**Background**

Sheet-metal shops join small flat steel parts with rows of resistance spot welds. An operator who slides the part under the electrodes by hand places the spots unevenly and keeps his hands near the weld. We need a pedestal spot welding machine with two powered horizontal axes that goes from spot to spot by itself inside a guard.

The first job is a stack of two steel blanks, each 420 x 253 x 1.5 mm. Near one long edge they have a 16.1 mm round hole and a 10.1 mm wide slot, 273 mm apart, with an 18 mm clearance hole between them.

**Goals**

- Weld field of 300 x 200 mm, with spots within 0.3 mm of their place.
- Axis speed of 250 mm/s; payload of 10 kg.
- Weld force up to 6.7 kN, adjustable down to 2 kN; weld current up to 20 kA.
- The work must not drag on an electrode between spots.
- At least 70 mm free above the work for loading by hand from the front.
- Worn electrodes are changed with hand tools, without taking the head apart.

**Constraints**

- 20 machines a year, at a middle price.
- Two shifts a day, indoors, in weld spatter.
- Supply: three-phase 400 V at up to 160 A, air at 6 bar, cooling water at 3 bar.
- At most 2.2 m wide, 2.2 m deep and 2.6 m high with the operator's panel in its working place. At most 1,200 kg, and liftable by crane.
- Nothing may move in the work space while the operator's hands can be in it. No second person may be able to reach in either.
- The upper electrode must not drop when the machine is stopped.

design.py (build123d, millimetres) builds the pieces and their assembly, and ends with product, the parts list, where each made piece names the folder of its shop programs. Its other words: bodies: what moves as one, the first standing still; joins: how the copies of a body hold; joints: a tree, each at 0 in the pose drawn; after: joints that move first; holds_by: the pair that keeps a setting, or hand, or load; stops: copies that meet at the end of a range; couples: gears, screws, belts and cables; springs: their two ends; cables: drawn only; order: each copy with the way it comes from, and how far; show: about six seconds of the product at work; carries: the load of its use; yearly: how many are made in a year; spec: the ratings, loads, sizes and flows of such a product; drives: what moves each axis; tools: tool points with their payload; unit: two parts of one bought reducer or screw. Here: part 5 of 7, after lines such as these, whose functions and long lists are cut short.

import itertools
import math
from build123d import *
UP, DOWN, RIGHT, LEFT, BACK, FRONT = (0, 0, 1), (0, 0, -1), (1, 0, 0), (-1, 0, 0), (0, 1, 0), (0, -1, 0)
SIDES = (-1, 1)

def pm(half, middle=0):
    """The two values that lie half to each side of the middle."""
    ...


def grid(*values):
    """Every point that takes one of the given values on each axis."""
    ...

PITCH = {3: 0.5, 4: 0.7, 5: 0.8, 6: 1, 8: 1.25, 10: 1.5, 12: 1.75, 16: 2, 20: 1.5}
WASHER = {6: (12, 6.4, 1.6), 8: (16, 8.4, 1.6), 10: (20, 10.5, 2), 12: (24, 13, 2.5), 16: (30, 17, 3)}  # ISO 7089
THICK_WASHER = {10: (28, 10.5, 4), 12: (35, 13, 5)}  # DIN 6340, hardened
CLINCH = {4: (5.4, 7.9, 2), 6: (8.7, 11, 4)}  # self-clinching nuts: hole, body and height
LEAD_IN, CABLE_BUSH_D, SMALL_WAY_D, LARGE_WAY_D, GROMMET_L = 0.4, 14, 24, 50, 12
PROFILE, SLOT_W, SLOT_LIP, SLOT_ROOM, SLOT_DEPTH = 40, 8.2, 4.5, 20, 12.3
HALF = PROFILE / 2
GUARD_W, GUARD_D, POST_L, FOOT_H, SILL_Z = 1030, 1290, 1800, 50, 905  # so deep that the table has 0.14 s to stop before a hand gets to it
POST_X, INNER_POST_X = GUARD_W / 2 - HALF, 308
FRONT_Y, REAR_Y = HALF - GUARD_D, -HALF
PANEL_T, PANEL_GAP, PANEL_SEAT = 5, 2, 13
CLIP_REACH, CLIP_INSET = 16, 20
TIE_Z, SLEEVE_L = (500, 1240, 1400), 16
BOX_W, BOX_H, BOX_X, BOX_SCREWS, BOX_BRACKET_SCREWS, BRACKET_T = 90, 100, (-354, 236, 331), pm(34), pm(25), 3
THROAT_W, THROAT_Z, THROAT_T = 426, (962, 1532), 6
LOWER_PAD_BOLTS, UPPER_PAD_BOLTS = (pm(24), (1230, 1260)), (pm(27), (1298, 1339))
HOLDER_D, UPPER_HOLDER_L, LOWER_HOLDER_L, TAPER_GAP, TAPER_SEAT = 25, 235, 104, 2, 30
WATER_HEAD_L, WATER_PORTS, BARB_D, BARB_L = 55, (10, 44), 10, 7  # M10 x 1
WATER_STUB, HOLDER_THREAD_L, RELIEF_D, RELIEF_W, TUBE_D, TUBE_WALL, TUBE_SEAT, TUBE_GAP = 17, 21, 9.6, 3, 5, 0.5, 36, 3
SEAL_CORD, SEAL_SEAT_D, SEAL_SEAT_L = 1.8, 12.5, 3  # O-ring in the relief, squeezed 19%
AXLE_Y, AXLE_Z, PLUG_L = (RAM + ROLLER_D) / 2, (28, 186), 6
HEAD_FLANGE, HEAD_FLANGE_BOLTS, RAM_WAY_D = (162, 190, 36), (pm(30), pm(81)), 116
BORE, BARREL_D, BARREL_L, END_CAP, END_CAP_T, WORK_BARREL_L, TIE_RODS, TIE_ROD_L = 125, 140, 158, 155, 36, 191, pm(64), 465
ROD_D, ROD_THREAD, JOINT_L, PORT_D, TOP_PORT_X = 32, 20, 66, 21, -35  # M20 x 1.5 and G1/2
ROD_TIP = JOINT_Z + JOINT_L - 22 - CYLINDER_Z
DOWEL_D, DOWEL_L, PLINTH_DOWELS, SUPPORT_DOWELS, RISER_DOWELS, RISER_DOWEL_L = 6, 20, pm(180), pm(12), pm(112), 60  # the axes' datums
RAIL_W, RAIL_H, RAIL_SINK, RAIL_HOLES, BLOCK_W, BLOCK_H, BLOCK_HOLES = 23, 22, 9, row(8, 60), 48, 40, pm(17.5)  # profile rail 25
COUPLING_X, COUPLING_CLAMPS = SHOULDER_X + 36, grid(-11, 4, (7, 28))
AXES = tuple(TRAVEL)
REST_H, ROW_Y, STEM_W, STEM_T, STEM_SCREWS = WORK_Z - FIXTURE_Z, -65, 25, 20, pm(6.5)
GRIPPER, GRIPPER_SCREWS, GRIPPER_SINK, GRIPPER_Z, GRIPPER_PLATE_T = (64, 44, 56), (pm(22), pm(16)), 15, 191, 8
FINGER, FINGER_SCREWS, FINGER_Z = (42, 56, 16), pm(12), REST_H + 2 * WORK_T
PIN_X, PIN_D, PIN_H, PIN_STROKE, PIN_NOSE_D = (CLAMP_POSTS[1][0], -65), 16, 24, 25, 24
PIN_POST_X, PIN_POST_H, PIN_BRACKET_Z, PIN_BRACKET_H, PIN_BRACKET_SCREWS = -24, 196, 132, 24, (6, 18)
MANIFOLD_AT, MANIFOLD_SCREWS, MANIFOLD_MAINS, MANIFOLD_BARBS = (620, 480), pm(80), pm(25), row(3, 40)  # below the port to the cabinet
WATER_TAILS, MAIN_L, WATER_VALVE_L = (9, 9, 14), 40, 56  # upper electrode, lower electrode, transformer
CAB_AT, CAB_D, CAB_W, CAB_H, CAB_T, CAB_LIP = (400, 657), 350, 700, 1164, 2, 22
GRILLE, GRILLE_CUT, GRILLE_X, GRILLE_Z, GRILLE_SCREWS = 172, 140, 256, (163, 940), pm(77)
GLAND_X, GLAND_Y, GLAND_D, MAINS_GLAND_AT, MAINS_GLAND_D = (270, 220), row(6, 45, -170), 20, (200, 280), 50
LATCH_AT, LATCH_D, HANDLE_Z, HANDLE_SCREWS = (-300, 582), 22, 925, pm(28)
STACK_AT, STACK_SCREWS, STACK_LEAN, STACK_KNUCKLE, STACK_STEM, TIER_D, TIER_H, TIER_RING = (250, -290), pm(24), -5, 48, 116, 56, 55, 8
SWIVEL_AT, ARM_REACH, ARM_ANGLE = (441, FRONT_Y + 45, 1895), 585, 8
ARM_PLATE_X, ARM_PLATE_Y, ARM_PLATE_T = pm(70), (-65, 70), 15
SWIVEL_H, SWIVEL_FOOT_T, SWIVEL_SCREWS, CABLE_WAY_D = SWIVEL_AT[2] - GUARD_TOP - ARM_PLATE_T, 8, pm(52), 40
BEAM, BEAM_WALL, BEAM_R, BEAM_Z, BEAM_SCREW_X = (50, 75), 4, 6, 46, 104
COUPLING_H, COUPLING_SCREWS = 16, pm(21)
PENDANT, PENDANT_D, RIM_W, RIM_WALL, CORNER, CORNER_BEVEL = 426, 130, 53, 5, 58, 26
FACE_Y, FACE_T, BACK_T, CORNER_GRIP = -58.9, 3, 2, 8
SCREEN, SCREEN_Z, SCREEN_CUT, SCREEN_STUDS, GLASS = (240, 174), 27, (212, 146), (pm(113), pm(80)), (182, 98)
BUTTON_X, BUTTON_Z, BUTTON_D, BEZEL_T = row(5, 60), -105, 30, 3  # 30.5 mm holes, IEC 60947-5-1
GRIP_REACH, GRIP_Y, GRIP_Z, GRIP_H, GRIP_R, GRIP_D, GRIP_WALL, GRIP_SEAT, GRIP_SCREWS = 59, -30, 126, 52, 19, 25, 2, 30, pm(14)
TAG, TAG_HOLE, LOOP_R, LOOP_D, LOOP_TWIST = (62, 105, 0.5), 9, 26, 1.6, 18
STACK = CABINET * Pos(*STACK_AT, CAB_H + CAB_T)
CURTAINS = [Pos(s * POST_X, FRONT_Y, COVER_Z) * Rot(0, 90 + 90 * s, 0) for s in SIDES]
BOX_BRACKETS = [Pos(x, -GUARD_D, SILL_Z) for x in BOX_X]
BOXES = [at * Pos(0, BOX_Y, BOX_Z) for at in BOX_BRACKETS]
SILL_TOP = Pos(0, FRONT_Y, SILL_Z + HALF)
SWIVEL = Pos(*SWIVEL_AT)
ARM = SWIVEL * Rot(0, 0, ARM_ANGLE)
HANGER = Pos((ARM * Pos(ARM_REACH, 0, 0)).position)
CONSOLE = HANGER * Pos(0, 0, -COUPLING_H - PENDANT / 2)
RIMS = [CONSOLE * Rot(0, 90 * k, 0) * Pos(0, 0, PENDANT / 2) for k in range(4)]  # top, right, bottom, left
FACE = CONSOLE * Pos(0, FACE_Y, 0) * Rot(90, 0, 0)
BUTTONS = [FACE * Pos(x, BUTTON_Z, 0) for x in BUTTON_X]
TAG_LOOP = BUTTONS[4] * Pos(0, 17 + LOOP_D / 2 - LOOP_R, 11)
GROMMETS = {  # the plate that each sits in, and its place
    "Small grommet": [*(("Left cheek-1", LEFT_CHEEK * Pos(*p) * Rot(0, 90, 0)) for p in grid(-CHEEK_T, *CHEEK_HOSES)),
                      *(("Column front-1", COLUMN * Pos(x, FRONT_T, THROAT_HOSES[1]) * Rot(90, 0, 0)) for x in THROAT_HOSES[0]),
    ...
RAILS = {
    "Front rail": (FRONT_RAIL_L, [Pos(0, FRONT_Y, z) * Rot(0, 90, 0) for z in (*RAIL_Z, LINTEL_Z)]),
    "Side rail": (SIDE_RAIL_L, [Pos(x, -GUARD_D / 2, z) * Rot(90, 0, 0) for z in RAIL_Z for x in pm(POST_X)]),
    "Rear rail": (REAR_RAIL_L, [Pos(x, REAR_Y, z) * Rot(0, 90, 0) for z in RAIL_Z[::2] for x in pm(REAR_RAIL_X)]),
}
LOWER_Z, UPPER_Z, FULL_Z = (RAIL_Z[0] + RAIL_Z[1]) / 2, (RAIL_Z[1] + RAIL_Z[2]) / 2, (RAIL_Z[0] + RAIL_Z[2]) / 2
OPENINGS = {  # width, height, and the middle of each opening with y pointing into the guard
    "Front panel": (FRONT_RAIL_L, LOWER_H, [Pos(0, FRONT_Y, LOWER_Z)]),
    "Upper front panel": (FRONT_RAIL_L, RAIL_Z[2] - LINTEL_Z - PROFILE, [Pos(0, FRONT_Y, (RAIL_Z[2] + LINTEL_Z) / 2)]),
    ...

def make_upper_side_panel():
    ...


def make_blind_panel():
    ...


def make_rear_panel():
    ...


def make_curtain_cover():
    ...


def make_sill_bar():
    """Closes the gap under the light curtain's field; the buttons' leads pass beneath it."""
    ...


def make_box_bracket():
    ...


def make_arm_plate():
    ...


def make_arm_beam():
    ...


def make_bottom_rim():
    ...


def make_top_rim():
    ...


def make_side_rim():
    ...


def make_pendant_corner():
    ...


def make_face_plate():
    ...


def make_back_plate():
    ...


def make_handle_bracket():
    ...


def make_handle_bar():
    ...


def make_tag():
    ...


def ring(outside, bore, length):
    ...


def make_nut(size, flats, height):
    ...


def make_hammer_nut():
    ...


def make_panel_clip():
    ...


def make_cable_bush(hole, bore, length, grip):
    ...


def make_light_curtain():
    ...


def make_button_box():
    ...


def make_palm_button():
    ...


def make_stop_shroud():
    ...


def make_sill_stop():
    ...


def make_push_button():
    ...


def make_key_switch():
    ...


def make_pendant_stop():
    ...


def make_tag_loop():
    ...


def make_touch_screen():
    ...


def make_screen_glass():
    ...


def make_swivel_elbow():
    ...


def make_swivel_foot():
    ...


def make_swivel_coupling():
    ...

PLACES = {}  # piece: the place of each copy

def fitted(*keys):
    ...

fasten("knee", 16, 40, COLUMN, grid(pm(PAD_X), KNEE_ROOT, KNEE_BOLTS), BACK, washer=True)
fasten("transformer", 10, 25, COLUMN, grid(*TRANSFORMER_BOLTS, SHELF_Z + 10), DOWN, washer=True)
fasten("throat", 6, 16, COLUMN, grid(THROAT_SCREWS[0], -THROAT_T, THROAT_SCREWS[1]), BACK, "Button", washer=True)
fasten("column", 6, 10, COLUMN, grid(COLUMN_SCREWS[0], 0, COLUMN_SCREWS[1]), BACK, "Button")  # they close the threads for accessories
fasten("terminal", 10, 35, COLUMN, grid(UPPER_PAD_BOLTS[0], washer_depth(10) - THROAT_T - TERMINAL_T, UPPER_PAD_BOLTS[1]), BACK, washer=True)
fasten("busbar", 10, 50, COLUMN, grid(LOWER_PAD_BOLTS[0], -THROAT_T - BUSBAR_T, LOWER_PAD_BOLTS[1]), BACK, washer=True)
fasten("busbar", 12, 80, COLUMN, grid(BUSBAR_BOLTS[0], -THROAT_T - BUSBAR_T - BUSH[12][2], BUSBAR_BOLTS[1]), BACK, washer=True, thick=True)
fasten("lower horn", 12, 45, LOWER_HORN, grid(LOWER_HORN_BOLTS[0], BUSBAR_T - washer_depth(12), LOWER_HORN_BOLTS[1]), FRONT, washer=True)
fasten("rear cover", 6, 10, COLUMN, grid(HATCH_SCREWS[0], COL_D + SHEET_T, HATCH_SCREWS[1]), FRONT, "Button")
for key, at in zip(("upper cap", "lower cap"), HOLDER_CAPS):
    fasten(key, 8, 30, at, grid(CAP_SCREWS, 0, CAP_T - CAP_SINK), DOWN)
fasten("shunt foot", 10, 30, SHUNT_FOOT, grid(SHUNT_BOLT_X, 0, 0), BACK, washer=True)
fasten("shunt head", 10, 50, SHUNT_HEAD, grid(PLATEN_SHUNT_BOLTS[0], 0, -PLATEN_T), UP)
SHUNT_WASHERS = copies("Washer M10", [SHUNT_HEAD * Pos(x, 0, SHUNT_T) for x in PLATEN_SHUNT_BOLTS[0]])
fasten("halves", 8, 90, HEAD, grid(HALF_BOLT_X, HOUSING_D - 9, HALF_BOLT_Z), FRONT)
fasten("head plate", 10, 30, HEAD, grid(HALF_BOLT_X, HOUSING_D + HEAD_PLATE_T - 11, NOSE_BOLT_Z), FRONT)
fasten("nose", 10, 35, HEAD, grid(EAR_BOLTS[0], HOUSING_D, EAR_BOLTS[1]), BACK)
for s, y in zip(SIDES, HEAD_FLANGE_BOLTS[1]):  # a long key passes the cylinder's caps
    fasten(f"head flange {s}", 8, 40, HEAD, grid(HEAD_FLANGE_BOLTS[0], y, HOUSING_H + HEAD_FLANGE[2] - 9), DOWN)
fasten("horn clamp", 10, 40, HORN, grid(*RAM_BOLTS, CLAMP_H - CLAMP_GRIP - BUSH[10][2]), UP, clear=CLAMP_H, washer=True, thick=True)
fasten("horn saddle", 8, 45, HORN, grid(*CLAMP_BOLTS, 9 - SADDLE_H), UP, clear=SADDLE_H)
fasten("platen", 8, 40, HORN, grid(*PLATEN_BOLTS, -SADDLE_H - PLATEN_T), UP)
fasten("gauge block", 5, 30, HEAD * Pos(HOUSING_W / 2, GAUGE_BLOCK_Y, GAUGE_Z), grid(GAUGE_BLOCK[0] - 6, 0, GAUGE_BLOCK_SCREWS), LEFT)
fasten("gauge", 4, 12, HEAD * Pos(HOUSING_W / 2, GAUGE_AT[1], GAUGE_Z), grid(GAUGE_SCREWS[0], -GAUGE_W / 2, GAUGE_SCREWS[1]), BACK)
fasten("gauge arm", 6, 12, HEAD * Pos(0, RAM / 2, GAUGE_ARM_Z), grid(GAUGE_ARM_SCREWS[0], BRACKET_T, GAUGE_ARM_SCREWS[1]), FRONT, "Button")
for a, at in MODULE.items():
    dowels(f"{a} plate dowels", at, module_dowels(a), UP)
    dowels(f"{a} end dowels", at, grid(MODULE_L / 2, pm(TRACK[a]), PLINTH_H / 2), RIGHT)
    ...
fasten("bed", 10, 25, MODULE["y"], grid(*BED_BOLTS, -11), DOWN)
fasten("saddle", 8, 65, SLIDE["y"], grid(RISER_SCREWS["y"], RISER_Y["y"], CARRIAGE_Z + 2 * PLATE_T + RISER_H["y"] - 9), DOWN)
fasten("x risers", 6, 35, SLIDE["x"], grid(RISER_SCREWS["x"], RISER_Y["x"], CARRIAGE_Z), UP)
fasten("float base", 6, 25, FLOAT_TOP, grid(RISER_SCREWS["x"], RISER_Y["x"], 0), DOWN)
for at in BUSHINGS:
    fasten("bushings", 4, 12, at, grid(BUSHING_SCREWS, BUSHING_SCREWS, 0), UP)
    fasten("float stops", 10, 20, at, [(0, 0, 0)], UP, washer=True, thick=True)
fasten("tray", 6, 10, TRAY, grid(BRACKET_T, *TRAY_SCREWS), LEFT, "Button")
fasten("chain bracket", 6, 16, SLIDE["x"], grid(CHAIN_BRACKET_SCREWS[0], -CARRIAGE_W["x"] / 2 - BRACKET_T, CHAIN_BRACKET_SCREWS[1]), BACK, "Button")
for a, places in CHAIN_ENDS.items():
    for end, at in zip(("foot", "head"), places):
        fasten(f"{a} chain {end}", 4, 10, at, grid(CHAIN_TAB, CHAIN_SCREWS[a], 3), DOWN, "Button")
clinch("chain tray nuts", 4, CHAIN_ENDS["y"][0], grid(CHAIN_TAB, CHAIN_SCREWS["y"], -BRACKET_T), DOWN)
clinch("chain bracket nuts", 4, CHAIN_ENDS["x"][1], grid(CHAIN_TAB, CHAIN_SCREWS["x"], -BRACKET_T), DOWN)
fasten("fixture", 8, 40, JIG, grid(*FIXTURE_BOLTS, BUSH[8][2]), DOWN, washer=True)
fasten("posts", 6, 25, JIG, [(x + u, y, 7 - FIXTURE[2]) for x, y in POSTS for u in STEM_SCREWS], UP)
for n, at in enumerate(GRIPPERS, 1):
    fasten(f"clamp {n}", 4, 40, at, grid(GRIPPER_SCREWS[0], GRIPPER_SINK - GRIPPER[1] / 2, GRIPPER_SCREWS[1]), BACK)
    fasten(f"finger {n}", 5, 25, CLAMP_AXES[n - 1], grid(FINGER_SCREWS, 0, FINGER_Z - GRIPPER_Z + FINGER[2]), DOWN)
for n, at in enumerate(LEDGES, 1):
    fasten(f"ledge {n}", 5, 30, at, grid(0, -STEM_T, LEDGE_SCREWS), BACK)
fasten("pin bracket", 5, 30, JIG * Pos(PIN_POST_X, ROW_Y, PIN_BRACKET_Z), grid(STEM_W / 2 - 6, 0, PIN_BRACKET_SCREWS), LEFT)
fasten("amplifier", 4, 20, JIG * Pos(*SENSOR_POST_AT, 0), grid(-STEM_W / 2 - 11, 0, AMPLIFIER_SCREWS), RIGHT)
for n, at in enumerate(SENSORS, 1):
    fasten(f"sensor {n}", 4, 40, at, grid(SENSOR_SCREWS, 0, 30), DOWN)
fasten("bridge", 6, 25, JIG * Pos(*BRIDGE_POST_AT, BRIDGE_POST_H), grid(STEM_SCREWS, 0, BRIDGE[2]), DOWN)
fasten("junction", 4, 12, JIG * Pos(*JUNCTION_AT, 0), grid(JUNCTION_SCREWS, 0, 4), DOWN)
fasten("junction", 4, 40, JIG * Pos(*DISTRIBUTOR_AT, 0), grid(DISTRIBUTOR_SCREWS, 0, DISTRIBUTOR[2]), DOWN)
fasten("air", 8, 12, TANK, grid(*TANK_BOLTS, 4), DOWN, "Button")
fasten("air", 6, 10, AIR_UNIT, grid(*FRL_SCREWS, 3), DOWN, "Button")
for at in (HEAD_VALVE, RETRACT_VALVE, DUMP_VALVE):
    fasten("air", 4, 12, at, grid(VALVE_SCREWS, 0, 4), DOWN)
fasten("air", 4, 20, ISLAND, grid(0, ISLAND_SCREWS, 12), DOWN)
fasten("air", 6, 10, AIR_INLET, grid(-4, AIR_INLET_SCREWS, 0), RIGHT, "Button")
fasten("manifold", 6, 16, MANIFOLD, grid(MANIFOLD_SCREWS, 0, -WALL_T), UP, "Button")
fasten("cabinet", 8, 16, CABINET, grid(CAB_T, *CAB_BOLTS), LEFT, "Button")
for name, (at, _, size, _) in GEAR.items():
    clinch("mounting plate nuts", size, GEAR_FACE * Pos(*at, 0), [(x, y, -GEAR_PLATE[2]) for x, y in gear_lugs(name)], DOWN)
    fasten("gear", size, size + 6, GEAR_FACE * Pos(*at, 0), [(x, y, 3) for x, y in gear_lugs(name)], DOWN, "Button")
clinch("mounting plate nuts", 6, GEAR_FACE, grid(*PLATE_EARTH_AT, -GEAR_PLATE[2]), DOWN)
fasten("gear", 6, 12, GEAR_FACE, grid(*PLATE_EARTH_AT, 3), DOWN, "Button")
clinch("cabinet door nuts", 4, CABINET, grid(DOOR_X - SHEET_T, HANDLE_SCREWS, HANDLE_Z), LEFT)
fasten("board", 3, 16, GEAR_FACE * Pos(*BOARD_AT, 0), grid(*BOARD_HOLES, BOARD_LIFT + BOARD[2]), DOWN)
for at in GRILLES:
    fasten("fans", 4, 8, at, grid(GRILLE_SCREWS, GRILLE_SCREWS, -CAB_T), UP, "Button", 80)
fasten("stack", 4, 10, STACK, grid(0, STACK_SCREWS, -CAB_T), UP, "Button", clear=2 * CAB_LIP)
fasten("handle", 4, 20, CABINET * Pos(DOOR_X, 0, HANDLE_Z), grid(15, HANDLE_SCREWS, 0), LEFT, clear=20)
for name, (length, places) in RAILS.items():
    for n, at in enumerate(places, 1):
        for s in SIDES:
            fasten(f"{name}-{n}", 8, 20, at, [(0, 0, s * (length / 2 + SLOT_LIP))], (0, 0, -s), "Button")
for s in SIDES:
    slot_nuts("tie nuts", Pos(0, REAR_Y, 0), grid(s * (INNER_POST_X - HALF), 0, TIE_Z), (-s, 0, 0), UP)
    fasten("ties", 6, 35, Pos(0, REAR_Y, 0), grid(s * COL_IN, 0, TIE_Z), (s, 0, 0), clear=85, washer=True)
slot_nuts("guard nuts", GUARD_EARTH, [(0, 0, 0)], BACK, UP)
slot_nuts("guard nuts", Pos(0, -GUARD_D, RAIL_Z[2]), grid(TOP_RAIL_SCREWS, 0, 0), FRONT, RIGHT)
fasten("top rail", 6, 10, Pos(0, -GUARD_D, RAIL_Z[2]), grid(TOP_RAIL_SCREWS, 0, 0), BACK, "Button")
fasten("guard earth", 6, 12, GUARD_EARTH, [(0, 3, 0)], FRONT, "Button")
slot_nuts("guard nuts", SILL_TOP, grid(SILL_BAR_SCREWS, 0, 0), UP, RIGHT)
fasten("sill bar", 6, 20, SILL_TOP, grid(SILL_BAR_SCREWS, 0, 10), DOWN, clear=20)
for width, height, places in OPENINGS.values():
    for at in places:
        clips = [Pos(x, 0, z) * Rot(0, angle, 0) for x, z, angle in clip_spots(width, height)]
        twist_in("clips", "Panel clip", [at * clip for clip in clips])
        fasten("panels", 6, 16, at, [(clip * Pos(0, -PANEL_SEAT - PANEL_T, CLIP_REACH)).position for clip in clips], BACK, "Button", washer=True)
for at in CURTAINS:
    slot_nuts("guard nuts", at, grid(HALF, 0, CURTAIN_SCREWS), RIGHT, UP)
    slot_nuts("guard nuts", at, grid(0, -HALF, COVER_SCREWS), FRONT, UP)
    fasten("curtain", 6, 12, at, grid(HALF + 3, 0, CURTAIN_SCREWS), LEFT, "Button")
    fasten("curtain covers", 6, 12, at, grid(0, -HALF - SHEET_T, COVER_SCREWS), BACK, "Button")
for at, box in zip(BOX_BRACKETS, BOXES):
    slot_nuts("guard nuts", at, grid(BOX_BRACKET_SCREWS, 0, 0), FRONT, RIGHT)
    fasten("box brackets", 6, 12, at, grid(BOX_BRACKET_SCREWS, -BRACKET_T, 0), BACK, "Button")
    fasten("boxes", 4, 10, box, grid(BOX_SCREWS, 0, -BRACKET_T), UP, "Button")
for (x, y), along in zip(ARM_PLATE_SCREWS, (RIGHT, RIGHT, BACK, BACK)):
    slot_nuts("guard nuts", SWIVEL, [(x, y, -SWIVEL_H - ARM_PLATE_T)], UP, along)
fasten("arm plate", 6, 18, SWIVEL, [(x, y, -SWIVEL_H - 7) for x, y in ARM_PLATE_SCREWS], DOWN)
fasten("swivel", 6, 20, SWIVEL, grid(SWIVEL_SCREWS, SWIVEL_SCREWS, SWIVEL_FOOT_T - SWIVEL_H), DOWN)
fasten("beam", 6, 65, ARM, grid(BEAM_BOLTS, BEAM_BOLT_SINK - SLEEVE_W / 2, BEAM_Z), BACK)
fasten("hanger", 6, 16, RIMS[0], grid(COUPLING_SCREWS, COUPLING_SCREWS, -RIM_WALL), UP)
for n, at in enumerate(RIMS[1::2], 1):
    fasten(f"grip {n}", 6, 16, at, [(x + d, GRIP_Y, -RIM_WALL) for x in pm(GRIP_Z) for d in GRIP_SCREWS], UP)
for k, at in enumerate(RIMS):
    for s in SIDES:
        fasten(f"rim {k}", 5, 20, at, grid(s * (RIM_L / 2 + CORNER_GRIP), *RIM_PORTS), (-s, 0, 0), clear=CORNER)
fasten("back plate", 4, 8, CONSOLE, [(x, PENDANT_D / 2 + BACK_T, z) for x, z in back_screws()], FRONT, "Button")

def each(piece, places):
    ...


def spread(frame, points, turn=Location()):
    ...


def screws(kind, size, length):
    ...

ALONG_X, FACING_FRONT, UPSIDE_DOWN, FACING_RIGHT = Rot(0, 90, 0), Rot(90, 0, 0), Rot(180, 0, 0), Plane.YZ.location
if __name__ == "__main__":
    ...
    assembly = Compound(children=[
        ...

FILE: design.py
        *each(make_upper_side_panel(), [at * Pos(0, -PANEL_SEAT, 0) * FACING_FRONT for at in OPENINGS["Upper side panel"][2]]),  # Upper side panel
        *each(make_rear_panel(), [at * Pos(0, -PANEL_SEAT, 0) * FACING_FRONT for at in OPENINGS["Rear panel"][2]]),  # Rear panel
        *each(make_blind_panel(), [at * Pos(0, -PANEL_SEAT, 0) * FACING_FRONT for at in OPENINGS["Blind panel"][2]]),  # Blind panel
        *each(make_panel_clip(), PLACES["Panel clip"]),  # Panel clip
        *each(make_hammer_nut(), PLACES["Hammer nut"]),  # Hammer nut
        *each(make_light_curtain(), CURTAINS),  # Light curtain
        *each(make_curtain_cover(), CURTAINS),  # Curtain cover
        SILL_TOP * make_sill_bar(),  # Sill bar-1
        *each(make_box_bracket(), BOX_BRACKETS),  # Box bracket
        *each(make_button_box(), BOXES),  # Button box
        *each(make_cable_bush(CABLE_BUSH_D, 6, 6, 0.4), [*(at * Pos(0, 0, -BRACKET_T) for at in BOXES), STACK * Pos(0, 0, -CAB_T)]),  # Cable bush
        *each(make_cable_bush(SMALL_WAY_D, SMALL_WAY_D - 5, GROMMET_L, 0.6), [at for _, at in GROMMETS["Small grommet"]]),  # Small grommet
        *each(make_cable_bush(LARGE_WAY_D, LARGE_WAY_D - 5, GROMMET_L, 0.6), [at for _, at in GROMMETS["Large grommet"]]),  # Large grommet
        *each(ring(34, 22.3, 16), [at * Pos(0, 0, BOX_H) for at in BOXES[:2]]),  # Palm collar
        *each(make_palm_button(), [at * Pos(0, 0, BOX_H) for at in BOXES[:2]]),  # Palm button
        BOXES[2] * Pos(0, 0, BOX_H) * make_stop_shroud(),  # Stop shroud-1
        BOXES[2] * Pos(0, 0, BOX_H) * make_sill_stop(),  # Sill stop-1
        SWIVEL * Pos(0, 0, -SWIVEL_H - ARM_PLATE_T) * make_arm_plate(),  # Arm plate-1
        SWIVEL * make_swivel_foot(),  # Swivel foot-1
        *each(make_swivel_elbow(), [ARM, ARM * Pos(ARM_REACH, 0, 0) * Rot(0, 0, 180)]),  # Swivel elbow
        ARM * Pos(ARM_REACH / 2, 0, BEAM_Z) * make_arm_beam(),  # Arm beam-1
        HANGER * make_swivel_coupling(),  # Swivel coupling-1
        RIMS[0] * make_top_rim(),  # Top rim-1
        RIMS[2] * make_bottom_rim(),  # Bottom rim-1
        *each(make_side_rim(), RIMS[1::2]),  # Side rim
        *each(make_pendant_corner(), [at * Pos(PENDANT / 2, 0, 0) for at in RIMS]),  # Pendant corner
        FACE * make_face_plate(),  # Face plate-1
        CONSOLE * Pos(0, PENDANT_D / 2, 0) * make_back_plate(),  # Back plate-1
        *each(make_handle_bracket(), [at * Plane((s * GRIP_Z, GRIP_Y, GRIP_REACH), UP, (-s, 0, 0)).location for at in RIMS[1::2] for s in SIDES]),  # Handle bracket
        *each(make_handle_bar(), [at * Pos(0, GRIP_Y, GRIP_REACH) * ALONG_X for at in RIMS[1::2]]),  # Handle bar
        FACE * Pos(0, SCREEN_Z, 0) * make_touch_screen(),  # Touch screen-1
        FACE * Pos(0, SCREEN_Z, 0) * make_screen_glass(),  # Screen glass-1
        *each(make_nut(4, 7, 3.2), spread(FACE * Pos(0, SCREEN_Z, 0), grid(*SCREEN_STUDS, -FACE_T), UPSIDE_DOWN)),  # Nut M4
        BUTTONS[0] * make_push_button(),  # Start button-1
        *each(make_key_switch(), BUTTONS[1:3]),  # Key switch
        BUTTONS[3] * make_push_button(),  # Reset button-1

        BUTTONS[4] * make_pendant_stop(),  # Pendant stop-1
        *each(ring(39, BUTTON_D + 0.2, BEZEL_T), BUTTONS),  # Bezel
        *each(ring(40, BUTTON_D, 6), [at * Pos(0, 0, -FACE_T - 6) for at in BUTTONS]),  # Ring nut
        TAG_LOOP * Rot(0, LOOP_TWIST, 0) * make_tag_loop(),  # Tag loop-1
        TAG_LOOP * Pos(0, -LOOP_R - 2.5, -TAG[2] / 2) * make_tag(),  # Tag-1
        *each(ring(*WASHER[6]), PLACES["Washer M6"]),  # Washer M6
        *each(ring(*WASHER[8]), PLACES["Washer M8"]),  # Washer M8
        *each(ring(*WASHER[10]), PLACES["Washer M10"]),  # Washer M10
        *each(ring(*WASHER[12]), PLACES["Washer M12"]),  # Washer M12
        *each(ring(*WASHER[16]), PLACES["Washer M16"]),  # Washer M16
        *each(ring(*THICK_WASHER[10]), PLACES["Thick washer M10"]),  # Thick washer M10
        *each(ring(*THICK_WASHER[12]), PLACES["Thick washer M12"]),  # Thick washer M12
        *screws("Button", 4, 8),  # Button screw M4x8
        *screws("Button", 4, 10),  # Button screw M4x10
        *screws("Button", 6, 10),  # Button screw M6x10
        *screws("Button", 6, 12),  # Button screw M6x12
        *screws("Button", 6, 16),  # Button screw M6x16
        *screws("Button", 8, 12),  # Button screw M8x12
        *screws("Button", 8, 16),  # Button screw M8x16
        *screws("Button", 8, 20),  # Button screw M8x20
        *screws("Cap", 3, 8),  # Cap screw M3x8
        *screws("Cap", 3, 16),  # Cap screw M3x16
        *screws("Cap", 4, 12),  # Cap screw M4x12
        *screws("Cap", 4, 20),  # Cap screw M4x20
        *screws("Cap", 4, 40),  # Cap screw M4x40
        *screws("Cap", 5, 16),  # Cap screw M5x16
        *screws("Cap", 5, 20),  # Cap screw M5x20
        *screws("Cap", 5, 25),  # Cap screw M5x25
        *screws("Cap", 5, 30),  # Cap screw M5x30
        *screws("Cap", 6, 16),  # Cap screw M6x16
        *screws("Cap", 6, 18),  # Cap screw M6x18
        *screws("Cap", 6, 20),  # Cap screw M6x20
        *screws("Cap", 6, 25),  # Cap screw M6x25
        *screws("Cap", 6, 35),  # Cap screw M6x35
        *screws("Cap", 6, 45),  # Cap screw M6x45
        *screws("Cap", 6, 65),  # Cap screw M6x65
        *screws("Cap", 8, 30),  # Cap screw M8x30
        *screws("Cap", 8, 40),  # Cap screw M8x40
        *screws("Cap", 8, 45),  # Cap screw M8x45
        *screws("Cap", 8, 65),  # Cap screw M8x65
        *screws("Cap", 8, 90),  # Cap screw M8x90
        *screws("Cap", 10, 20),  # Cap screw M10x20
        *screws("Cap", 10, 25),  # Cap screw M10x25
        *screws("Cap", 10, 30),  # Cap screw M10x30
        *screws("Cap", 10, 35),  # Cap screw M10x35
        *screws("Cap", 10, 40),  # Cap screw M10x40
        *screws("Cap", 10, 50),  # Cap screw M10x50
        *screws("Cap", 12, 45),  # Cap screw M12x45
        *screws("Cap", 12, 80),  # Cap screw M12x80
        *screws("Cap", 16, 40),  # Cap screw M16x40
    ])


# ---------------------------------------------------------------- Pieces

STEEL, SHEET, ALLOY, EXTRUDED, LAMINATE, BRASS = "mild steel S235", "steel DC01", "aluminium 6061-T6", "aluminium 6063-T6", "G10 laminate", "brass C360"
ELECTRODE_COPPER = "copper CuCr1Zr"  # ISO 5182 A2/2
GREY, CABINET_GREY, BLACK, BLACK_PAINT, SILVER, TINTED = "#cfcdc8 paint", "#b9bab4 paint", "blackened steel", "#26282b paint", "aluminium", "#661912 clear"


def made(material, finish, *names, **more):
    return {name: {"folder": name.lower().replace(" ", "_"), "material": material, "finish": finish, **more} for name in names}


def bought(name, material, finish, grams, *threads):
    return {"bought": name, "material": material, "finish": finish, "grams": grams, "threads": [t for some in threads for t in some]}


def thread(size, points, way, length, male=False, pitch=None):
    return [{"male": male, "d": size, "pitch": pitch or PITCH[size], "from": list(p), "to": list(Vector(p) + Vector(way) * length)} for p in points]


def stud(size, z0, z1, pitch=None):
    return thread(size, [(0, 0, z0)], UP, z1 - z0, True, pitch)


def socket(size, z0, z1, pitch=None):
    return thread(size, [(0, 0, z0)], UP, z1 - z0, False, pitch)


PIPE = 1.814  # pitch of G1/2
WELD_CYLINDER = "double-stroke tie-rod air cylinder for welders, 125 x (60 + 30), front flange, cushioned, NBR seals, three magnetic switches, 6.7 kN at 5.5 bar"
THROTTLE_UNIT = "one-way air throttle G1/2"
GAUGE_UNIT = "linear potentiometer 100 mm, 5 kOhm"
RAIL_UNIT = "profile rail and carriage 25, standard, 500 long, 26.5 kN"
SCREW_UNIT = "ground ball screw and nut 16 x 5, grade C3, thread 380 long, 13.5 kN"
THRUST_UNIT = "angular contact ball bearing pair 7001 DF, sealed, 12 x 28 x 16"
SERVO_UNIT = "AC servo motor 400 W 220 V 2.8 A, 1.27 N m, 3000 rpm, flange 60, with incremental encoder"
CLAMP_UNIT = "swing clamp air cylinder 25, block body, 90 degrees in 10 of its 20 stroke, with arm adapter and two magnetic switches"
PIN_UNIT = "round air cylinder 32 x 25, nose M24 x 2, with two magnetic switches"
AIR_SET = "air filter, regulator and lubricator G1/2 with pressure sensor, back flow, and a take-off behind the filter"
HINGE_UNIT = "lift-off flag hinge 60 x 38, weld-on, 40 kg a pair"
LATCH_UNIT = "quarter-turn cam latch with wing knob and detent"
SEAL_UNIT = "clip-on door edge seal, steel-cored carrier with EPDM foam bead 8 x 4.5"
STACK_UNIT = "LED stack light 24 V 3 W, three tiers, folding foot"
FOOT_UNIT = "levelling foot M8, base 62, 200 kg"
SWIVEL_UNIT = "support arm swivel joint 50 x 75 with friction brake and stop"
SHUNT_UNIT = "flexible laminated copper strap 115 x 12, foils 0.2, 300 free between press-welded ends"
SCREEN_UNIT = "touch screen panel 24 V 10 W with four inputs"

PIECES = {
    **made(STEEL, GREY, "Base plate", "Column front", "Left wall", "Right wall", "Column back", "Column roof", "Shelf", "Column rib", "Horn anchor", "Gusset", "Left cheek", "Right cheek",
           "Arm floor", "Arm deck", "Arm nose", "Lifting lug", "Knee flange", "Knee side", "Knee front", "Knee deck", "Rear deck", "Chain tray", "Chain bracket"),
    **made(STEEL, "grey steel", "Knee pad"),
    **made(STEEL, BLACK, "Front housing", "Rear housing", "Head plate", "Gauge arm", "Fixed support", "Floating support", "Bearing cap"),
    **made(STEEL, "nickel", "Bed plate", "Saddle plate", "Float base", "Table plate", "Rail plinth"),
    **made("spring steel", BLACK, "Float spring"),
    **made("steel C45", BLACK, "Ram"),
    **made("alloy steel 42CrMo4", "steel", "Roller axle"),
    **made("phosphor bronze", "bronze", "Ram liner"),
    **made("stainless steel 304", "stainless steel", "Guide shim"),
    **made(SHEET, GREY, "Rear cover", "Y hood", "X hood", "Box bracket"),
    **made(SHEET, "zinc steel", "Switch flag"),
    **made(SHEET, "#f2b10a paint", "Curtain cover"),
    **made(SHEET, CABINET_GREY, "Cabinet shell", "Cabinet roof", "Cabinet floor", "Cabinet door"),
    **made("galvanised steel DX51D", "zinc steel", "Mounting plate"),
    **made("copper", "copper", "Busbar"),
    **made(ELECTRODE_COPPER, "copper", "Lower horn", "Upper horn", "Electrode"),
    **made(ELECTRODE_COPPER, "copper", "Upper holder", threads=socket(12, UPPER_HOLDER_L - HOLDER_THREAD_L, UPPER_HOLDER_L - SEAL_SEAT_L)),
    **made(ELECTRODE_COPPER, "copper", "Lower holder", threads=socket(12, LOWER_HOLDER_L - HOLDER_THREAD_L, LOWER_HOLDER_L - SEAL_SEAT_L)),
    **made("copper", "silver", "Terminal block"),
    **made(BRASS, "brass", "Holder cap", "Horn saddle", "Platen"),
    **made(BRASS, "nickel", "Water head", threads=stud(12, -WATER_STUB, -RELIEF_W)),
    **made("brass C260", "brass", "Upper water tube", "Lower water tube"),
    **made(LAMINATE, "#2f5241 plastic", "Throat plate", "Head insulator", "Fixture insulator", "Small bush", "Head bush", "Large bush"),
    **made(ALLOY, BLACK_PAINT, "Horn clamp", "Clamp finger", "Y tail plate", "Y motor plate", "X tail plate", "X motor plate"),
    **made(ALLOY, SILVER, "Gauge block", "Nut housing", "Y carriage", "X carriage", "Y riser", "X riser", "Fixture plate", "Clamp post", "Pin post",
           "Rest ledge", "Pin bracket", "Sensor post", "Bridge post", "Sensor bridge", "Arm plate", "Handle bracket", "Sill bar"),
    **made(EXTRUDED, SILVER, "Guard post", "Front rail", "Side rail", "Rear rail", "Top rim", "Bottom rim", "Side rim", "Handle bar"),
    **made(EXTRUDED, GREY, "Arm beam"),
    **made("aluminium 5052-H32", GREY, "Face plate", "Back plate"),
    **made("aluminium 5052-H32", "#e9c64a paint", "Warning plate"),
    **made("aluminium 5052-H32", SILVER, "Door plate"),
    **made("PC", TINTED, *OPENINGS),
    **made("PA12", "#45484b plastic", "Pendant corner"),
    **made("PP", "white plastic", "Tag"),
    **made("FR4", "green plastic", "Valve board"),
    **{name: {"bought": ("ISO4762 " if name.startswith("Cap") else "ISO7380 ") + name.split()[-1], "finish": "zinc steel"} for name in PLACES if " screw " in name},
    **{f"Nut M{size}": {"bought": f"ISO4032 M{size}"} for size in (4, 6, 8, 10, 16)},
    **{f"Washer M{size}": {"bought": f"ISO7089 M{size}", "finish": "zinc steel"} for size in WASHER},
    **{f"Clinch nut M{size}": {"bought": f"CLINCH M{size}"} for size in CLINCH},
    **{f"Thick washer M{size}": bought(f"hardened washer DIN 6340 for M{size}", "steel", BLACK, grams) for size, grams in ((10, 16), (12, 32))},
    "Lock nut": bought("spindle lock nut RN12, M12 x 1, with set screw and brass pad", "steel", BLACK, 15, socket(12, 0, 8, 1)),
    "O-ring": {"bought": f"ORING 9.5x{SEAL_CORD}", "material": "rubber EPDM"},
    "Earth stud": bought("weld-on earthing stud M8 with contact collar, lock washer and nut", STEEL, "copper", 20),
    "Earth lug": bought("crimp ring lug M6, palm 3 mm, tinned copper", "copper", "silver", 14),
    "Door seal": bought(SEAL_UNIT, "foam", "black rubber", 20),
    "Seal carrier": bought(SEAL_UNIT, "PVC", "black plastic", 360),
    "Port edging": bought("adhesive-lined grommet edging for 8 mm plate", "PA6", "black plastic", 12),
    "Knee dowel": {"bought": "ISO2338 10x40"},
    "Housing dowel": {"bought": "ISO2338 8x24"},
    "Head dowel": {"bought": "ISO2338 10x50"},
    "Axis dowel": {"bought": f"ISO2338 {DOWEL_D}x{DOWEL_L}"},
    "Riser dowel": {"bought": f"ISO2338 {DOWEL_D}x{RISER_DOWEL_L}"},
    "Tail inner ring": {"bought": "BEARING 6000"},
    "Tail outer ring": {"bought": "BEARING 6000"},
    "Thrust inner ring": bought(THRUST_UNIT, "bearing steel", "steel", 14),
    "Thrust outer ring": bought(THRUST_UNIT, "bearing steel", "steel", 30),
    "Circlip": {**bought("external circlip DIN 471 10 x 1", "spring steel", BLACK, 0.4), "flexible": True},
    "Screw collar": bought("ground spacer sleeve 12 x 17 x 7", "steel", "steel", 6),
    "Roller spacer": bought("spacer sleeve 12.2 x 18 x 50", "steel", "steel", 54),
    "Spacer sleeve": bought("spacer sleeve 6.4 x 16 x 16", "steel", BLACK, 21),
    "Panel stud": bought("hexagon spacer stud M8, male both ends, 16 long", "steel", "zinc steel", 40, stud(8, -12, 0), stud(8, SLEEVE_L, SLEEVE_L + 16)),
    "Board spacer": bought("nylon spacer 3.2 x 6 x 8", "PA6", "white plastic", 0.2),
    "Fixture dowel": bought("zirconia dowel pin 10 f7 x 28", "ceramic", "white plastic", 13),
    "Diamond dowel": bought("zirconia diamond dowel pin 10 f7 x 28", "ceramic", "white plastic", 11),
    "Ram dowel": bought("zirconia dowel pin 10 f7 x 28", "ceramic", "white plastic", 13),
    "Locating pin": bought("ceramic locating pin 16 with M6 stud", "ceramic", "white plastic", 28, stud(6, -10, 0)),
    "Tail pin": bought("ceramic locating pin 10 with M6 stud", "ceramic", "white plastic", 6, stud(6, -10, 0)),
    "Hammer nut": bought("quarter-turn slot nut 19 x 7.9, M6, for slot 8", "mild steel", "zinc steel", 4.6, socket(6, -SLOT_LIP - 5, 2.2 - SLOT_LIP)),
    "Panel clip": bought("quarter-turn panel clip for profile 40, slot 8, with M6 steel nut", "zinc", "zinc steel", 30, thread(6, [(0, -PANEL_SEAT, CLIP_REACH)], BACK, PANEL_SEAT + 8)),
    "Post cap": bought("end cap for profile 40 x 40", "PA6", "black plastic", 5),
    "Foot stud": bought(FOOT_UNIT, "steel", "zinc steel", 22, stud(8, 38, FOOT_H + 18)),
    "Foot base": bought(FOOT_UNIT, "PA6", "black plastic", 60),
    "Eye bolt": bought("eye bolt DIN580 M16, 700 kg, steel C15E, zinc-plated", "steel", "zinc steel", 280, stud(16, -27, 0)),
    "Cable bush": bought("ribbed strain relief grommet for a 14 mm hole, cable 5 to 6 mm", "TPE", "light grey plastic", 1.6),
    "Small grommet": bought("ribbed push-in grommet for a 24 mm hole", "TPE", "black rubber", 3.5),
    "Large grommet": bought("ribbed push-in grommet for a 50 mm hole", "TPE", "black rubber", 7.5),
    "Gland": bought("cable gland M20 x 1.5, cable 5 to 13 mm", "PA6", "light grey plastic", 12, stud(GLAND_D, -12, 0, 1.5)),
    "Gland nut": bought("gland lock nut M20 x 1.5", "PA6", "light grey plastic", 3, socket(GLAND_D, 0, 6, 1.5)),
    "Mains gland": bought("cable gland M50 x 1.5, cable 30 to 38 mm", "PA6", "light grey plastic", 75, stud(MAINS_GLAND_D, -12, 0, 1.5)),
    "Mains gland nut": bought("gland lock nut M50 x 1.5", "PA6", "light grey plastic", 10, socket(MAINS_GLAND_D, 0, 7, 1.5)),
    "Transformer": bought("water-cooled MFDC welding transformer with rectifier, thermal switch and IP54 terminal box, 100 kVA, 500 V 1 kHz to 10 V", "copper", "copper", 60000,
                          *(thread(10, grid(x, -THROAT_T, z), BACK, 22) for x, z in (LOWER_PAD_BOLTS, UPPER_PAD_BOLTS))),
    "Shunt foot": bought(SHUNT_UNIT, "copper", "copper", 470),
    "Shunt head": bought(SHUNT_UNIT, "copper", "copper", 720),
    "Hose barb": bought("push-lock hose barb with collar, hose 8 mm, M10 x 1 taper thread coated with sealant, brass", "brass", "nickel", 20, stud(BARB_D, -BARB_L, 0, 1)),
    "Track roller": bought("yoke track roller NATR12, 12 x 32 x 15", "bearing steel", "steel", 66),
    "Axle plug": bought("brass screw plug M16 x 1 with collar", "brass", "brass", 24, stud(16, -PLUG_L, 0, 1)),
    "Floating joint": bought("floating joint M20 x 1.5, 10 kN", "steel", "zinc steel", 600, stud(ROD_THREAD, -22, 0), socket(ROD_THREAD, JOINT_L - 26, JOINT_L)),
    "Rod nut": bought("piston rod nut M20 x 1.5", "steel", "zinc steel", 36, socket(ROD_THREAD, 0, 10)),
    "Cylinder foot": bought(WELD_CYLINDER, "aluminium", "#303338 paint", 2700, thread(12, grid(TIE_RODS, TIE_RODS, HEAD_FLANGE[2]), DOWN, 24),
                            thread(PORT_D, [(0, HEAD_FLANGE[1] / 2, HEAD_FLANGE[2] / 2)], FRONT, 16, pitch=PIPE)),
    "Work barrel": bought(WELD_CYLINDER, "aluminium", SILVER, 1600),
    "Tie rod": bought(WELD_CYLINDER, "steel", BLACK, 410, stud(12, -TIE_ROD_L, 24 - TIE_ROD_L), stud(12, -30, 0)),
    "Tie nut": bought(WELD_CYLINDER, "steel", "zinc steel", 15, socket(12, 0, 10.8)),
    "Cylinder head": bought(WELD_CYLINDER, "aluminium", "#303338 paint", 2300, thread(PORT_D, [(-END_CAP / 2, 0, END_CAP_T / 2)], RIGHT, 16, pitch=PIPE)),
    "Cylinder barrel": bought(WELD_CYLINDER, "aluminium", SILVER, 1300),
    "Cylinder end": bought(WELD_CYLINDER, "aluminium", "#303338 paint", 2100, thread(PORT_D, [(TOP_PORT_X, END_CAP / 2, END_CAP_T / 2)], FRONT, 16, pitch=PIPE)),
    "Cylinder rod": bought(WELD_CYLINDER, "steel", "chrome", 2900, stud(ROD_THREAD, ROD_TIP, ROD_TIP + 34)),
    "Throttle": bought(THROTTLE_UNIT, "aluminium", "nickel", 520, thread(PORT_D, [(0, 0, 0)], RIGHT, 12, True, PIPE)),
    "Throttle knob": bought(THROTTLE_UNIT, "PA6", "black plastic", 15),
    "Air elbow": bought("push-in elbow G1/2, 14 mm tube, 10 bar", "brass", "black plastic", 60, stud(PORT_D, -12, 0, PIPE)),
    "Check elbow": bought("push-in elbow with pilot-operated check valve G1/2, 14 mm tube, 10 bar", "brass", "black plastic", 110, stud(PORT_D, -12, 0, PIPE)),
    "Spot lamp": bought("aiming lamp 24 V 1 W with M6 stud", "aluminium", "chrome", 90, stud(6, 0, 10)),
    "Stroke gauge": bought(GAUGE_UNIT, "aluminium", SILVER, 260),
    "Gauge cap": bought(GAUGE_UNIT, "PA6", "#17776a plastic", 20),
    "Gauge plug": bought(GAUGE_UNIT, "PA6", "black plastic", 25),
    "Gauge rod": bought(GAUGE_UNIT, "stainless steel", "stainless steel", 65, stud(6, -12, 0)),
    "Profile rail": bought(RAIL_UNIT, "bearing steel", "ground steel", 1605),
    "Rail block": bought(RAIL_UNIT, "bearing steel", "ground steel", 510, thread(6, grid(BLOCK_HOLES, BLOCK_HOLES, BLOCK_H), DOWN, 8)),
    "Ball screw": bought(SCREW_UNIT, "bearing steel", "bright steel", 600, stud(12, 22, 36, 1)),
    "Ball nut": bought(SCREW_UNIT, "bearing steel", "grey steel", 220),
    "Coupling": bought("clamping double-disc coupling 32 x 35, bores 10 and 14, 6 N m, for 0.2 of offset", "aluminium", SILVER, 65, thread(4, [(x, -0.5, z) for x, _, z in COUPLING_CLAMPS], FRONT, 9)),
    "Servo motor": bought(SERVO_UNIT, "aluminium", "black paint", 950),
    "Servo rotor": bought(SERVO_UNIT, "steel", "steel", 380),
    "Buffer": bought("urethane buffer 18 x 10 with M6 steel stud", "TPU", "black rubber", 8, stud(6, -10, 0)),
    "Axis switch": bought("slot photoelectric switch 24 V, gap 5", "PBT", "black plastic", 8),
    "Chain end": bought("drag chain, room 21 x 38, R47, 410 long, with dividers: its end link", "PA6", "black plastic", 15),
    "Wide chain end": bought("drag chain, room 21 x 57, R87, 490 long, with dividers: its end link", "PA6", "black plastic", 20),
    "Ball bushing": bought("flanged linear ball bushing LMF16LUU, 16 x 28 x 70", "bearing steel", "steel", 190),
    "Guide pillar": bought("hardened linear shaft 16 x 90, one end s6, the other tapped M10", "bearing steel", "chrome", 130, socket(10, 0, 20)),
    "Clamp cylinder": bought(CLAMP_UNIT, "aluminium", SILVER, 260),
    "Clamp rod": bought(CLAMP_UNIT, "steel", "steel", 95, thread(5, grid(FINGER_SCREWS, 0, FINGER_Z - GRIPPER_Z), DOWN, GRIPPER_PLATE_T)),
    "Pin cylinder": bought(PIN_UNIT, "stainless steel", "stainless steel", 280, stud(PIN_NOSE_D, 0, 22, 2)),
    "Pin rod": bought(PIN_UNIT, "steel", "chrome", 90, socket(6, REST_H - PIN_BRACKET_Z - 12, REST_H - PIN_BRACKET_Z)),
    "Part sensor": bought("laser part sensor 24 V", "PBT", "#3a3c40 plastic", 40),
    "Amplifier": bought("two-channel sensor amplifier 24 V", "PC", "white plastic", 45),
    "Work sheet": {**bought("the customer's blank, steel sheet 420 x 253 x 1.5", "steel", "steel", 1245), "prop": True},
    "Air distributor": bought("multi-tube distributor block, four lines to eight push-in ports", "aluminium", SILVER, 110),
    "Junction box": bought("junction box 70 x 50 x 50 with terminals", "ABS", "#e6e2da plastic", 90),
    "Air receiver": bought("air receiver 28 l, 10 bar, with feet, drain cock and safety valve", "steel", "#8e8f8d paint", 13000),
    "Air inlet": bought("air lock-out valve G1/2 with wall bracket and coupling nipple", "aluminium", SILVER, 290),
    "Air unit": bought(AIR_SET, "aluminium", SILVER, 1300),
    "Regulator knob": bought(AIR_SET, "PA6", "black plastic", 40),
    "Oiler dome": bought(AIR_SET, "PC", "#c8402c plastic", 15),
    "Pressure sensor": bought(AIR_SET, "ABS", "white plastic", 80),
    "Head valve": bought("pneumatic solenoid valve 5/2, G1/2, 24 V DC 4.8 W, spring return, with exhaust throttles and pressure switch", "aluminium", SILVER, 600),
    "Dump valve": bought("pneumatic safety exhaust valve G1/2, two monitored channels, soft start, 24 V DC 3 W", "aluminium", SILVER, 750),
    "Valve island": bought("valve island, two detented 5/2 double-solenoid valves 24 V DC 1.2 W, with its own regulator", "aluminium", "#50565a paint", 800),
    "Water manifold": bought("water manifold, three circuits, each with push-lock tails, balancing valve and flow switch", "brass", "brass", 3800,
                             thread(6, grid(MANIFOLD_SCREWS, 0, 0), UP, 14), thread(PORT_D, grid(0, MANIFOLD_MAINS, -MAIN_L), UP, 14, True, PIPE)),
    "Water valve": bought("ball valve G1/2 with wing handle", "brass", "nickel", 170, socket(PORT_D, 0, 14, PIPE), socket(PORT_D, WATER_VALVE_L - 14, WATER_VALVE_L, PIPE)),
    "Strainer": bought("Y strainer G1/2", "brass", "brass", 190, stud(PORT_D, -12, 0, PIPE)),
    "Hinge pin leaf": bought(HINGE_UNIT, STEEL, CABINET_GREY, 38),
    "Hinge door leaf": bought(HINGE_UNIT, STEEL, CABINET_GREY, 28),
    "Latch housing": bought(LATCH_UNIT, "zinc", "chrome", 35, stud(LATCH_D, -18, 0, 1.5)),
    "Latch cam": bought(LATCH_UNIT, "zinc", "chrome", 35),
    "Latch tongue": bought(LATCH_UNIT, "steel", "zinc steel", 28),
    "Latch nut": bought("panel nut M22 x 1.5", "steel", "zinc steel", 10, socket(LATCH_D, 0, 5, 1.5)),
    "Breaker handle": bought("door-coupled rotary handle with guide cone and floating socket for a 160 A breaker", "PA6", "#55595b plastic", 180),
    "Filter fan": bought("filter fan 24 V 5 W with louvred grille 172", "ABS", "#c6c6c0 plastic", 450, thread(4, grid(GRILLE_SCREWS, GRILLE_SCREWS, 0), UP, 7.5)),
    "Weld inverter": bought("MFDC weld inverter with timer and data log, 400 V three-phase, 600 A peak", "aluminium", "#5b6068 paint", 22000),
    "Main breaker": bought("moulded-case circuit breaker 400 V 160 A", "PA6-GF30 V0", "dark grey plastic", 2100),
    "Breaker shaft": bought("pointed extension shaft 8 x 8 for a door-coupled handle", "steel", "zinc steel", 140),
    "Contactor": bought("contactor 400 V 18 A, coil 24 V DC", "PA6-GF30 V0", "light grey plastic", 480),
    "Power supply": bought("enclosed power supply 230 V to 24 V 10 A, with fuse", "aluminium", SILVER, 1000),
    "PLC": bought("PLC 24 V, 36 inputs, 24 sourcing outputs, two pulse axes, two analogue inputs", "PC V0", "dark grey plastic", 650),
    "Servo drive": bought("AC servo drive 400 W 220 V, 2.8 A, 9.3 A peak, with safe torque off and its own 24 V control supply", "PC V0", "black plastic", 900),
    "Safety relay": bought("safety controller 24 V for stops, light curtain, two-hand control and exhaust valve, with delayed outputs for the drives", "PC V0", "yellow plastic", 350),
    "Terminal row": bought("terminal row, 16 ways with earth terminals and fuses, 32 A", "PA6 V0", "grey plastic", 350),
    "Stack foot": bought(STACK_UNIT, "aluminium", SILVER, 260, thread(4, grid(0, STACK_SCREWS, 0), UP, 10)),
    "Green tier": bought(STACK_UNIT, "PC", "#10c070 plastic", 50),
    "Amber tier": bought(STACK_UNIT, "PC", "#f08a10 plastic", 50),
    "Red tier": bought(STACK_UNIT, "PC", "#d81f2a plastic", 50),
    "Tier ring": bought(STACK_UNIT, "ABS", "white plastic", 8),
    "Light curtain": bought("safety light curtain bar 24 V, 14 mm resolution, 510 long, with brackets", "aluminium", "black paint", 560),
    "Button box": bought("one-hole control box 90 x 90 x 100", "ABS", "#dcd8c8 plastic", 220, thread(4, grid(BOX_SCREWS, 0, 0), UP, 10), socket(22, BOX_H - 6, BOX_H, 1)),
    "Palm collar": bought("collar for a 22 mm mushroom button", "PA6", "black plastic", 8),
    "Palm button": bought("mushroom push button 22 mm, 1 NO + 1 NC", "PA6", "#129a62 plastic", 60, stud(22, -12, 0, 1)),
    "Stop shroud": bought("shroud for a 22 mm emergency stop", "PA6", "#f4c20d plastic", 30),
    "Sill stop": bought("emergency stop button 22 mm, twist release, 2 NC", "PA6", "#c01820 plastic", 70, stud(22, -12, 0, 1)),
    "Swivel foot": bought(SWIVEL_UNIT, "aluminium", GREY, 700),
    "Swivel elbow": bought(SWIVEL_UNIT, "aluminium", GREY, 1200),
    "Swivel coupling": bought(SWIVEL_UNIT, "aluminium", GREY, 350, thread(6, grid(COUPLING_SCREWS, COUPLING_SCREWS, -COUPLING_H), UP, 13)),
    "Touch screen": bought(SCREEN_UNIT, "PC-ABS", "#2e3033 plastic", 750, thread(4, grid(*SCREEN_STUDS, 0), DOWN, 10, True)),
    "Screen glass": bought(SCREEN_UNIT, "glass", "#7c808c plastic", 90),
    "Start button": bought("lit push button 30 mm, green, 1 NO", "PA6", "#0f9a5c plastic", 60, stud(BUTTON_D, -20, 0, 1.5)),
    "Reset button": bought("lit push button 30 mm, amber, 1 NO", "PA6", "#ee8a14 plastic", 60, stud(BUTTON_D, -20, 0, 1.5)),
    "Key switch": bought("key selector switch 30 mm, 2 positions", "zinc", "chrome", 90, stud(BUTTON_D, -20, 0, 1.5)),
    "Pendant stop": bought("emergency stop button 30 mm, twist release, 2 NC", "PA6", "#a8141e plastic", 90, stud(BUTTON_D, -20, 0, 1.5)),
    "Tag loop": {**bought("loop of nylon cord 1.6 mm", "nylon cord", "red plastic", 0.3), "flexible": True},
    "Bezel": bought("bezel ring for a 30 mm operator", "PA6", "black plastic", 2),
    "Ring nut": bought("ring nut M30 x 1.5", "PA6", "black plastic", 4, socket(BUTTON_D, 0, 6, 1.5)),
}


# ---------------------------------------------------------------- Bodies and joins


def some(piece, *numbers):
    return [f"{piece}-{n}" for n in numbers]


def run(piece, last, first=1):
    return some(piece, *range(first, last + 1))


def nth(n, *pieces):
    return [f"{piece}-{n}" for piece in pieces]


def share(piece, count, n):
    """The copies that belong to the nth module."""
    return run(piece, count * n, count * (n - 1) + 1)


CHAIN_END = {"y": "Wide chain end", "x": "Chain end"}


def module_fixed(a, n):
    return [*share("Rail plinth", 2, n), *share("Profile rail", 2, n), *share("Buffer", 4, n), *share("Axis switch", 3, n),
            *nth(n, "Fixed support", "Floating support", "Bearing cap", "Thrust outer ring", "Tail outer ring", "Servo motor"),
            *(f"{a.upper()} {piece}-1" for piece in ("motor plate", "tail plate", "hood")), f"{CHAIN_END[a]}-1",
            *fitted(*(f"{a} {key}" for key in ("plate dowels", "end dowels", "rails", "supports", "bearing cap", "switches", "ends", "motor", "hood", "chain foot")))]


def module_moving(a, n):
    return [*share("Rail block", 4, n), *nth(n, "Ball nut", "Nut housing", "Switch flag"), f"{a.upper()} carriage-1", *run(f"{a.upper()} riser", 2), f"{CHAIN_END[a]}-2",
            *fitted(*(f"{a} {key}" for key in ("block dowels", "nut", "flag", "carriage", "chain head")))]


BODIES = {
    "frame": ["Base plate-1"],
    "saddle": ["Saddle plate-1", *module_moving("y", 1), *module_fixed("x", 2), *run("Riser dowel", 2), *fitted("saddle")],
    "slide": [*nth(1, "Float base", "Chain bracket"), *module_moving("x", 2), *run("Ball bushing", 4), *run("Float spring", 4),
              *fitted("x risers", "float base", "bushings", "chain bracket", "chain bracket nuts")],
    "table": [*nth(1, "Table plate", "Fixture insulator", "Fixture plate", "Fixture dowel", "Diamond dowel", "Pin post", "Pin bracket", "Pin cylinder", "Locating pin", "Tail pin",
                   "Sensor post", "Amplifier", "Bridge post", "Sensor bridge", "Junction box", "Air distributor"), *run("Guide pillar", 4), *run("Small bush", 4), *run("Clamp post", 3),
              *run("Clamp cylinder", 3), *run("Rest ledge", 2), *run("Part sensor", 2), *run("Work sheet", 2),
              *fitted("float stops", "fixture", "posts", "ledge 1", "ledge 2", "clamp 1", "clamp 2", "clamp 3", "pin bracket", "amplifier", "sensor 1", "sensor 2", "bridge", "junction")],
    **{f"{a} spindle": [*nth(n, "Ball screw", "Thrust inner ring", "Tail inner ring", "Circlip", "Screw collar", "Lock nut", "Coupling", "Servo rotor"), *fitted(f"{a} coupling")]
       for n, a in enumerate(AXES, 1)},
    "ram": [*nth(1, "Ram", "Floating joint", "Rod nut", "Cylinder rod", "Head insulator", "Horn clamp", "Horn saddle", "Platen", "Upper horn", "Holder cap", "Upper holder", "Electrode",
                 "Upper water tube", "Water head", "O-ring", "Gauge arm", "Gauge rod", "Nut M6", "Shunt head"), *run("Nut M10", 2), *run("Hose barb", 2), *run("Head bush", 4), *run("Ram dowel", 2),
            *SHUNT_WASHERS, *fitted("horn clamp", "horn saddle", "platen", "gauge arm", "upper cap", "shunt head")],
    **{f"finger {n}": [*nth(n, "Clamp rod", "Clamp finger"), *fitted(f"finger {n}")] for n in (1, 2, 3)},
    "locator": ["Pin rod-1", "Locating pin-2"],
    "swing arm": ["Arm beam-1", *run("Swivel elbow", 2), *run("Nut M6", 3, 2), *fitted("beam")],
    "pendant": [*nth(1, "Swivel coupling", "Top rim", "Bottom rim", "Face plate", "Back plate", "Touch screen", "Screen glass", "Start button", "Reset button", "Pendant stop", "Tag", "Tag loop"),
                *run("Side rim", 2), *run("Pendant corner", 4), *run("Handle bracket", 4), *run("Handle bar", 2), *run("Nut M4", 4), *run("Key switch", 2), *run("Bezel", 5),
                *run("Ring nut", 5), "Small grommet-8", *fitted("hanger", "grip 1", "grip 2", "rim 0", "rim 1", "rim 2", "rim 3", "back plate")],
    "door": [*nth(1, "Cabinet door", "Door seal", "Seal carrier", "Latch housing", "Latch nut", "Breaker handle"), *run("Hinge door leaf", 2), *run("Door plate", 2), "Earth stud-2",
             *fitted("cabinet door nuts", "handle")],
    "latch": nth(1, "Latch cam", "Latch tongue"),
}


def joined(how, first, *others):
    return [[first, other, how] for other in others]

def clip_carrier(clip):
    """The post or rail in whose slot a panel clip sits."""
    core = (clip * Pos(0, 0, -HALF)).position
    posts = grid(pm(POST_X), (FRONT_Y, REAR_Y)) + grid(pm(INNER_POST_X), REAR_Y)
    bars = {"Guard post": (POST_L, [Pos(x, y, FULL_Z) for x, y in posts]), **RAILS}
    for name, (length, places) in bars.items():
        for n, at in enumerate(places, 1):
            x, y, z = (at.inverse() * Pos(core)).position
            if math.hypot(x, y) < 1 and abs(z) < length / 2:
                return f"{name}-{n}"


WALLS, CHEEKS = nth(1, "Left wall", "Right wall"), nth(1, "Left cheek", "Right cheek")
JOINS = [
    # MAG fillet welds; the cabinet's seams are TIG. Frame and knee are stress-relieved; nose, pads, flange and deck are then milled and drilled on the weldment
    *joined("weld", "Base plate-1", "Column front-1", "Column back-1", *WALLS, *run("Gusset", 2)),
    *joined("weld", "Column front-1", *WALLS, *CHEEKS, *nth(1, "Shelf", "Column roof", "Arm floor", "Arm deck"), *run("Gusset", 2), *run("Knee pad", 2), *run("Column rib", 2)),
    *(join for wall in WALLS for join in joined("weld", wall, *nth(1, "Shelf", "Column roof", "Column back"), *run("Column rib", 2))),
    *joined("weld", "Column roof-1", "Column back-1"),
    *joined("weld", "Horn anchor-1", "Column front-1", "Column rib-1"), *joined("weld", "Horn anchor-2", "Column front-1", "Shelf-1"),
    *([f"Earth stud-{n}", plate, "weld"] for n, plate in enumerate(nth(1, "Cabinet shell", "Cabinet door", "Right wall", "Right wall"), 1)),
    *(join for plate in nth(1, "Arm floor", "Arm deck") for join in joined("weld", plate, *CHEEKS, "Arm nose-1")),
    *joined("weld", "Arm nose-1", *CHEEKS), ["Lifting lug-1", "Arm deck-1", "weld"],
    *(join for side in run("Knee side", 2) for join in joined("weld", side, *nth(1, "Knee flange", "Knee front", "Knee deck", "Rear deck"))),
    *joined("weld", "Knee deck-1", "Rear deck-1", "Knee front-1"), ["Rear deck-1", "Knee flange-1", "weld"],
    *joined("weld", "Cabinet shell-1", "Cabinet roof-1", "Cabinet floor-1", *run("Hinge pin leaf", 2)),
    *joined("weld", "Cabinet door-1", *run("Hinge door leaf", 2)),
    ["Upper water tube-1", "Water head-1", "solder"], ["Lower water tube-1", "Water head-2", "solder"],
    ["Electrode-1", "Upper holder-1", "press"], ["Electrode-2", "Lower holder-1", "press"],
    ["Upper holder-1", "Holder cap-1", "clamp"], ["Lower holder-1", "Holder cap-2", "clamp"], ["Upper horn-1", "Horn saddle-1", "clamp"],
    ["Warning plate-1", "Throat plate-1", "glue"], ["Warning plate-2", "Front housing-1", "glue"], ["Screen glass-1", "Touch screen-1", "glue"],
    ["Port edging-1", "Cabinet shell-1", "glue"], *joined("glue", "Cabinet door-1", *run("Door plate", 2)),
    ["Seal carrier-1", "Cabinet door-1", "clamp"],
    ["Breaker shaft-1", "Main breaker-1", "press"],  # held by the set screw in the breaker's socket
    ["Tag loop-1", "Pendant stop-1", "tie"], ["Tag loop-1", "Tag-1", "tie"],
    *joined("press", "Rear housing-1", *run("Housing dowel", 2), *run("Head dowel", 2)),
    *joined("glue", "Ram-1", *run("Ram dowel", 2)),  # retaining compound
    *([f"{sheet}-1", nut, "press"] for sheet in ("Cabinet door", "Mounting plate", "Chain tray", "Chain bracket") for nut in fitted(f"{sheet.lower()} nuts")),
    *([f"{piece}-{n}", plate, "press"] for piece, seats in GROMMETS.items() for n, (plate, _) in enumerate(seats, 1)),
    *([*nth(n, "Cable bush", "Box bracket"), "press"] for n in (1, 2, 3)), ["Cable bush-4", "Cabinet roof-1", "press"],
    *joined("glue", "Table plate-1", "Fixture dowel-1", "Diamond dowel-1"),  # retaining compound; the fixture slips over them
